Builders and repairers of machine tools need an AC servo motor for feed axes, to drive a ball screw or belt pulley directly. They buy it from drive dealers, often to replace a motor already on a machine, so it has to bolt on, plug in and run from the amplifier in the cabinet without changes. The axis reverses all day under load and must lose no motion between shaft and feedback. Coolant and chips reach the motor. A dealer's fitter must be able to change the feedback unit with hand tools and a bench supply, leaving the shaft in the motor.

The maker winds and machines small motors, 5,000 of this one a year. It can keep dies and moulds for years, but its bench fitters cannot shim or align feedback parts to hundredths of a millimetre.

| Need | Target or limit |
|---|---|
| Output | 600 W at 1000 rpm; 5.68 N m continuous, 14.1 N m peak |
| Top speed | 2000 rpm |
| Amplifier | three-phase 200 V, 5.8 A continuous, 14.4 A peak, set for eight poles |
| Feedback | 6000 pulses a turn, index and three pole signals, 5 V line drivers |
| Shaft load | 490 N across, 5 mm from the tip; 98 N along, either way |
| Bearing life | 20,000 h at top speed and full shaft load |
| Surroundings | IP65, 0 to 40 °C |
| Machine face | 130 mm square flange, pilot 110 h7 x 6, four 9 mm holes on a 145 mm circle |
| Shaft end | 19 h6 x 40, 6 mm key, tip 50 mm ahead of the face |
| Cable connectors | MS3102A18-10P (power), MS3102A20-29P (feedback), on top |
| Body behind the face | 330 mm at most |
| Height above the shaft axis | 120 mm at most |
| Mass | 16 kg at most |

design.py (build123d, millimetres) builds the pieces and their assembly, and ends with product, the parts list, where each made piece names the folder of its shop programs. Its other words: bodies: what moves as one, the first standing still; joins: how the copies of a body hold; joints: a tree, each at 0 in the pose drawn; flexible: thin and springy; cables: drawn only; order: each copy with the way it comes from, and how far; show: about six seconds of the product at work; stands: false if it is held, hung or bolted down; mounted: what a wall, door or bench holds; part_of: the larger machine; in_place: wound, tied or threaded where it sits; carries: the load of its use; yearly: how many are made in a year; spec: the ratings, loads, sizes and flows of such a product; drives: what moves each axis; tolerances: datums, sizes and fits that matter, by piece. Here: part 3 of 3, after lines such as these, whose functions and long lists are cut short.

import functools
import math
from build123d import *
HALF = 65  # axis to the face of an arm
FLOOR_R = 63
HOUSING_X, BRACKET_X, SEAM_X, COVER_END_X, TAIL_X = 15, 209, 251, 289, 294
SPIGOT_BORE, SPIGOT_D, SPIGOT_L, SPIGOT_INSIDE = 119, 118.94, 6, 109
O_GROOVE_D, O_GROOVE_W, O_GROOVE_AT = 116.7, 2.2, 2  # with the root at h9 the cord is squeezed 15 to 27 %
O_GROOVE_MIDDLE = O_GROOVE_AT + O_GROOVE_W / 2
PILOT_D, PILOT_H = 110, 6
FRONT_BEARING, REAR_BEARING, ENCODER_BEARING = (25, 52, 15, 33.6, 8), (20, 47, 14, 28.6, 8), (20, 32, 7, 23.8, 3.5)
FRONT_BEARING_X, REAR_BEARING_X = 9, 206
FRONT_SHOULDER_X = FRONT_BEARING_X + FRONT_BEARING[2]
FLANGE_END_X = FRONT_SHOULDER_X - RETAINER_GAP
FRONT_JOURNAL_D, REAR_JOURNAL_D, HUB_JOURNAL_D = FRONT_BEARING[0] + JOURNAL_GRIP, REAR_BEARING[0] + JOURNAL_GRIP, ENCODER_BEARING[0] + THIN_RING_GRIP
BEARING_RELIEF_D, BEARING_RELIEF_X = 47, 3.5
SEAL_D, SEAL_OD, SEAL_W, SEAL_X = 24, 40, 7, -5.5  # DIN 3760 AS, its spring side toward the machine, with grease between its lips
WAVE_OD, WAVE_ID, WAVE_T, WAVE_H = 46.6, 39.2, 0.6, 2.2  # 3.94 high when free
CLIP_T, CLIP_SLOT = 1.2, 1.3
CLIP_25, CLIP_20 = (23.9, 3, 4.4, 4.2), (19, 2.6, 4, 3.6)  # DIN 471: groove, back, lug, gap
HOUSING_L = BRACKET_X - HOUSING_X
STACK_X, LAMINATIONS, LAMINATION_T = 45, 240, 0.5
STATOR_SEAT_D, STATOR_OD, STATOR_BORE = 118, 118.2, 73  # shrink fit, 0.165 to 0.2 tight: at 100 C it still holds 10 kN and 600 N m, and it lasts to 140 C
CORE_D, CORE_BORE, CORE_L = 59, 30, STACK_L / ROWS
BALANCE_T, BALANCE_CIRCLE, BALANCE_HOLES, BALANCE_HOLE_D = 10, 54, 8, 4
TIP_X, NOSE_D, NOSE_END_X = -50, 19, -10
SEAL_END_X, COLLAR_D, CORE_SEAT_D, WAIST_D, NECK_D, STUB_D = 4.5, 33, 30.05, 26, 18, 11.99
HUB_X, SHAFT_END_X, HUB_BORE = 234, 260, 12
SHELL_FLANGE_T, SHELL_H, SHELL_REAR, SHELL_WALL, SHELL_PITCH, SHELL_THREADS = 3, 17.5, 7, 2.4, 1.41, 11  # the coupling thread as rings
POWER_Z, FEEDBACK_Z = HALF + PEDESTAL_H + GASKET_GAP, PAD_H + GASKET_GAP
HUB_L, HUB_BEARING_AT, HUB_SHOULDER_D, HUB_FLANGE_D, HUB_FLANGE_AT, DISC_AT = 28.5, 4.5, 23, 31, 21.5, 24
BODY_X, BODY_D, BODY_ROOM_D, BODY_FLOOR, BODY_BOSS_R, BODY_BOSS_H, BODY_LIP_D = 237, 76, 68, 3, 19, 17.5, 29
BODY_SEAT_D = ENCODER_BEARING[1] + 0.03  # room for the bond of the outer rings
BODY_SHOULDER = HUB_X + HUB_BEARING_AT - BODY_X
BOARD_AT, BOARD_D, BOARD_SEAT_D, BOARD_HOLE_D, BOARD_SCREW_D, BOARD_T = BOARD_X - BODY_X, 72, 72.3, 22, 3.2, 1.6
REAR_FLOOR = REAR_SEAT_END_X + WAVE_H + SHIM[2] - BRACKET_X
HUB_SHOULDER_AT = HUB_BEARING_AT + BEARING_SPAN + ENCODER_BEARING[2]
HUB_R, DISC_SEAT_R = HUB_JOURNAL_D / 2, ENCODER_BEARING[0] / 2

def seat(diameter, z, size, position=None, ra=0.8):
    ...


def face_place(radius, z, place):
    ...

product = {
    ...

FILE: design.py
    "tolerances": {  # the faces' places keep the front bearing clamped, the wave washer near its height and the disc clear of its sensor
        "Front flange": {"general": "ISO 2768-mK", "datums": [[0, HALF - 2, 0], [PILOT_D / 2, 0, -PILOT_H / 2]], "features": [
            seat(PILOT_D, -PILOT_H / 2, "h7"), seat(SPIGOT_D, HOUSING_X + 1, "h7", 0.04), seat(FRONT_BEARING[1], FRONT_SHOULDER_X - 5, "H7", 0.04), seat(SEAL_OD, SEAL_X + 3, "H8"),
            seat(O_GROOVE_D, HOUSING_X + O_GROOVE_MIDDLE, "h9", ra=1.6),
            face_place(FLOOR_R - 1, HOUSING_X, 0.05), face_place(BEARING_RELIEF_D / 2 + 1, FRONT_BEARING_X, 0.03), face_place(FRONT_BEARING[1] / 2 + 2, FLANGE_END_X, 0.03)]},
        "Housing": {"general": "ISO 2768-mK", "datums": [[0, HALF - 2, 0], [SPIGOT_BORE / 2, 0, SPIGOT_L / 2]], "features": [
            seat(SPIGOT_BORE, SPIGOT_L / 2, "H7"), seat(STATOR_SEAT_D, HOUSING_L / 2, "H7", 0.05), seat(SPIGOT_BORE, HOUSING_L - SPIGOT_L / 2, "H7", 0.05),
            face_place(SPIGOT_BORE / 2 + 1.5, HOUSING_L, 0.1)]},
        "Rear bracket": {"general": "ISO 2768-mK", "datums": [[0, HALF - 2, 0], [SPIGOT_D / 2, 0, -1]], "features": [
            seat(SPIGOT_D, -1, "h7"), seat(O_GROOVE_D, -O_GROOVE_MIDDLE, "h9", ra=1.6), seat(REAR_BEARING[1], REAR_FLOOR / 2, "H7", 0.04), face_place(WAVE_ID / 2, REAR_FLOOR, 0.05)]},
        "Shaft": {"general": "ISO 2768-mK", "datums": [[COLLAR_D / 2 - 2, 0, FRONT_SHOULDER_X], [FRONT_JOURNAL_D / 2, 0, FRONT_SHOULDER_X - 7]], "features": [
            seat(NOSE_D, TIP_X + 3, "h6", 0.02), seat(SEAL_D, SEAL_X + 3, "h9", ra=0.4), seat(FRONT_JOURNAL_D, FRONT_SHOULDER_X - 7, "h5"),
            seat(CORE_SEAT_D, STACK_X + 10, "h6", 0.02), seat(REAR_JOURNAL_D, REAR_BEARING_X + 7, "h5", 0.02), seat(STUB_D, SHAFT_END_X - 5, "h6", 0.02),
            face_place(WAIST_D / 2 - 1.5, REAR_BEARING_X, 0.1), face_place(NECK_D / 2 - 1.5, HUB_X, 0.1)]},
        **{name: {"general": "ISO 2768-mK", "datums": [[CORE_BORE / 2 + 5, 0, 0], [0, CORE_BORE / 2, length / 2]], "features": [
            {"at": [0, CORE_BORE / 2, length / 2], "size": "H7", "ra": 0.8}]} for name, length in (("Rotor core", CORE_L), ("Balance plate", BALANCE_T))},
        "Encoder hub": {"general": "ISO 2768-fH", "datums": [[HUB_SHOULDER_D / 2 - 0.5, 0, HUB_SHOULDER_AT], [HUB_R, 0, HUB_L / 2]], "features": [
            seat(HUB_JOURNAL_D, HUB_L / 2, "h6"), {"at": [0, HUB_BORE / 2, HUB_L / 2], "size": "H7", "position": 0.02}, face_place(HUB_FLANGE_D / 2 - 2, DISC_AT, 0.03),
            face_place(CLIP_20[0] / 2 + 0.25, HUB_BEARING_AT - CLIP_SLOT, 0.05)]},
        "Encoder body": {"general": "ISO 2768-fH", "datums": [[BODY_LIP_D / 2 + 0.7, 0, BODY_SHOULDER], [BODY_SEAT_D / 2, 0, BODY_BOSS_H / 2]], "features": [
            seat(BODY_SEAT_D, BODY_BOSS_H / 2, "H7"), face_place(BOARD_D / 2 - 0.5, BOARD_AT, 0.03)]},
    },
    "carries": [{"on": ["Shaft-1"], "newtons": 490}],
    "spec": {
        "size": [TAIL_X - TIP_X, 2 * HALF, HALF + POWER_Z + SHELL_FLANGE_T + SHELL_H],
        "grams": 13000,
        "volts": 200, "watts": 600, "ip": 65, "ambient": 40, "rpm": 2000,
        "mates": [["Front flange-1", "PCD 145"]],
        "loads": [{"on": "Shaft-1", "newtons": 490, "way": [0, 0, -1], "at": [TIP_X + 5, 0, HALF]},
                  {"on": "Shaft-1", "newtons": 98, "way": [1, 0, 0], "at": [TIP_X, 0, HALF]},
                  {"joint": "shaft", "newton_metres": 14.1}],
    },
}
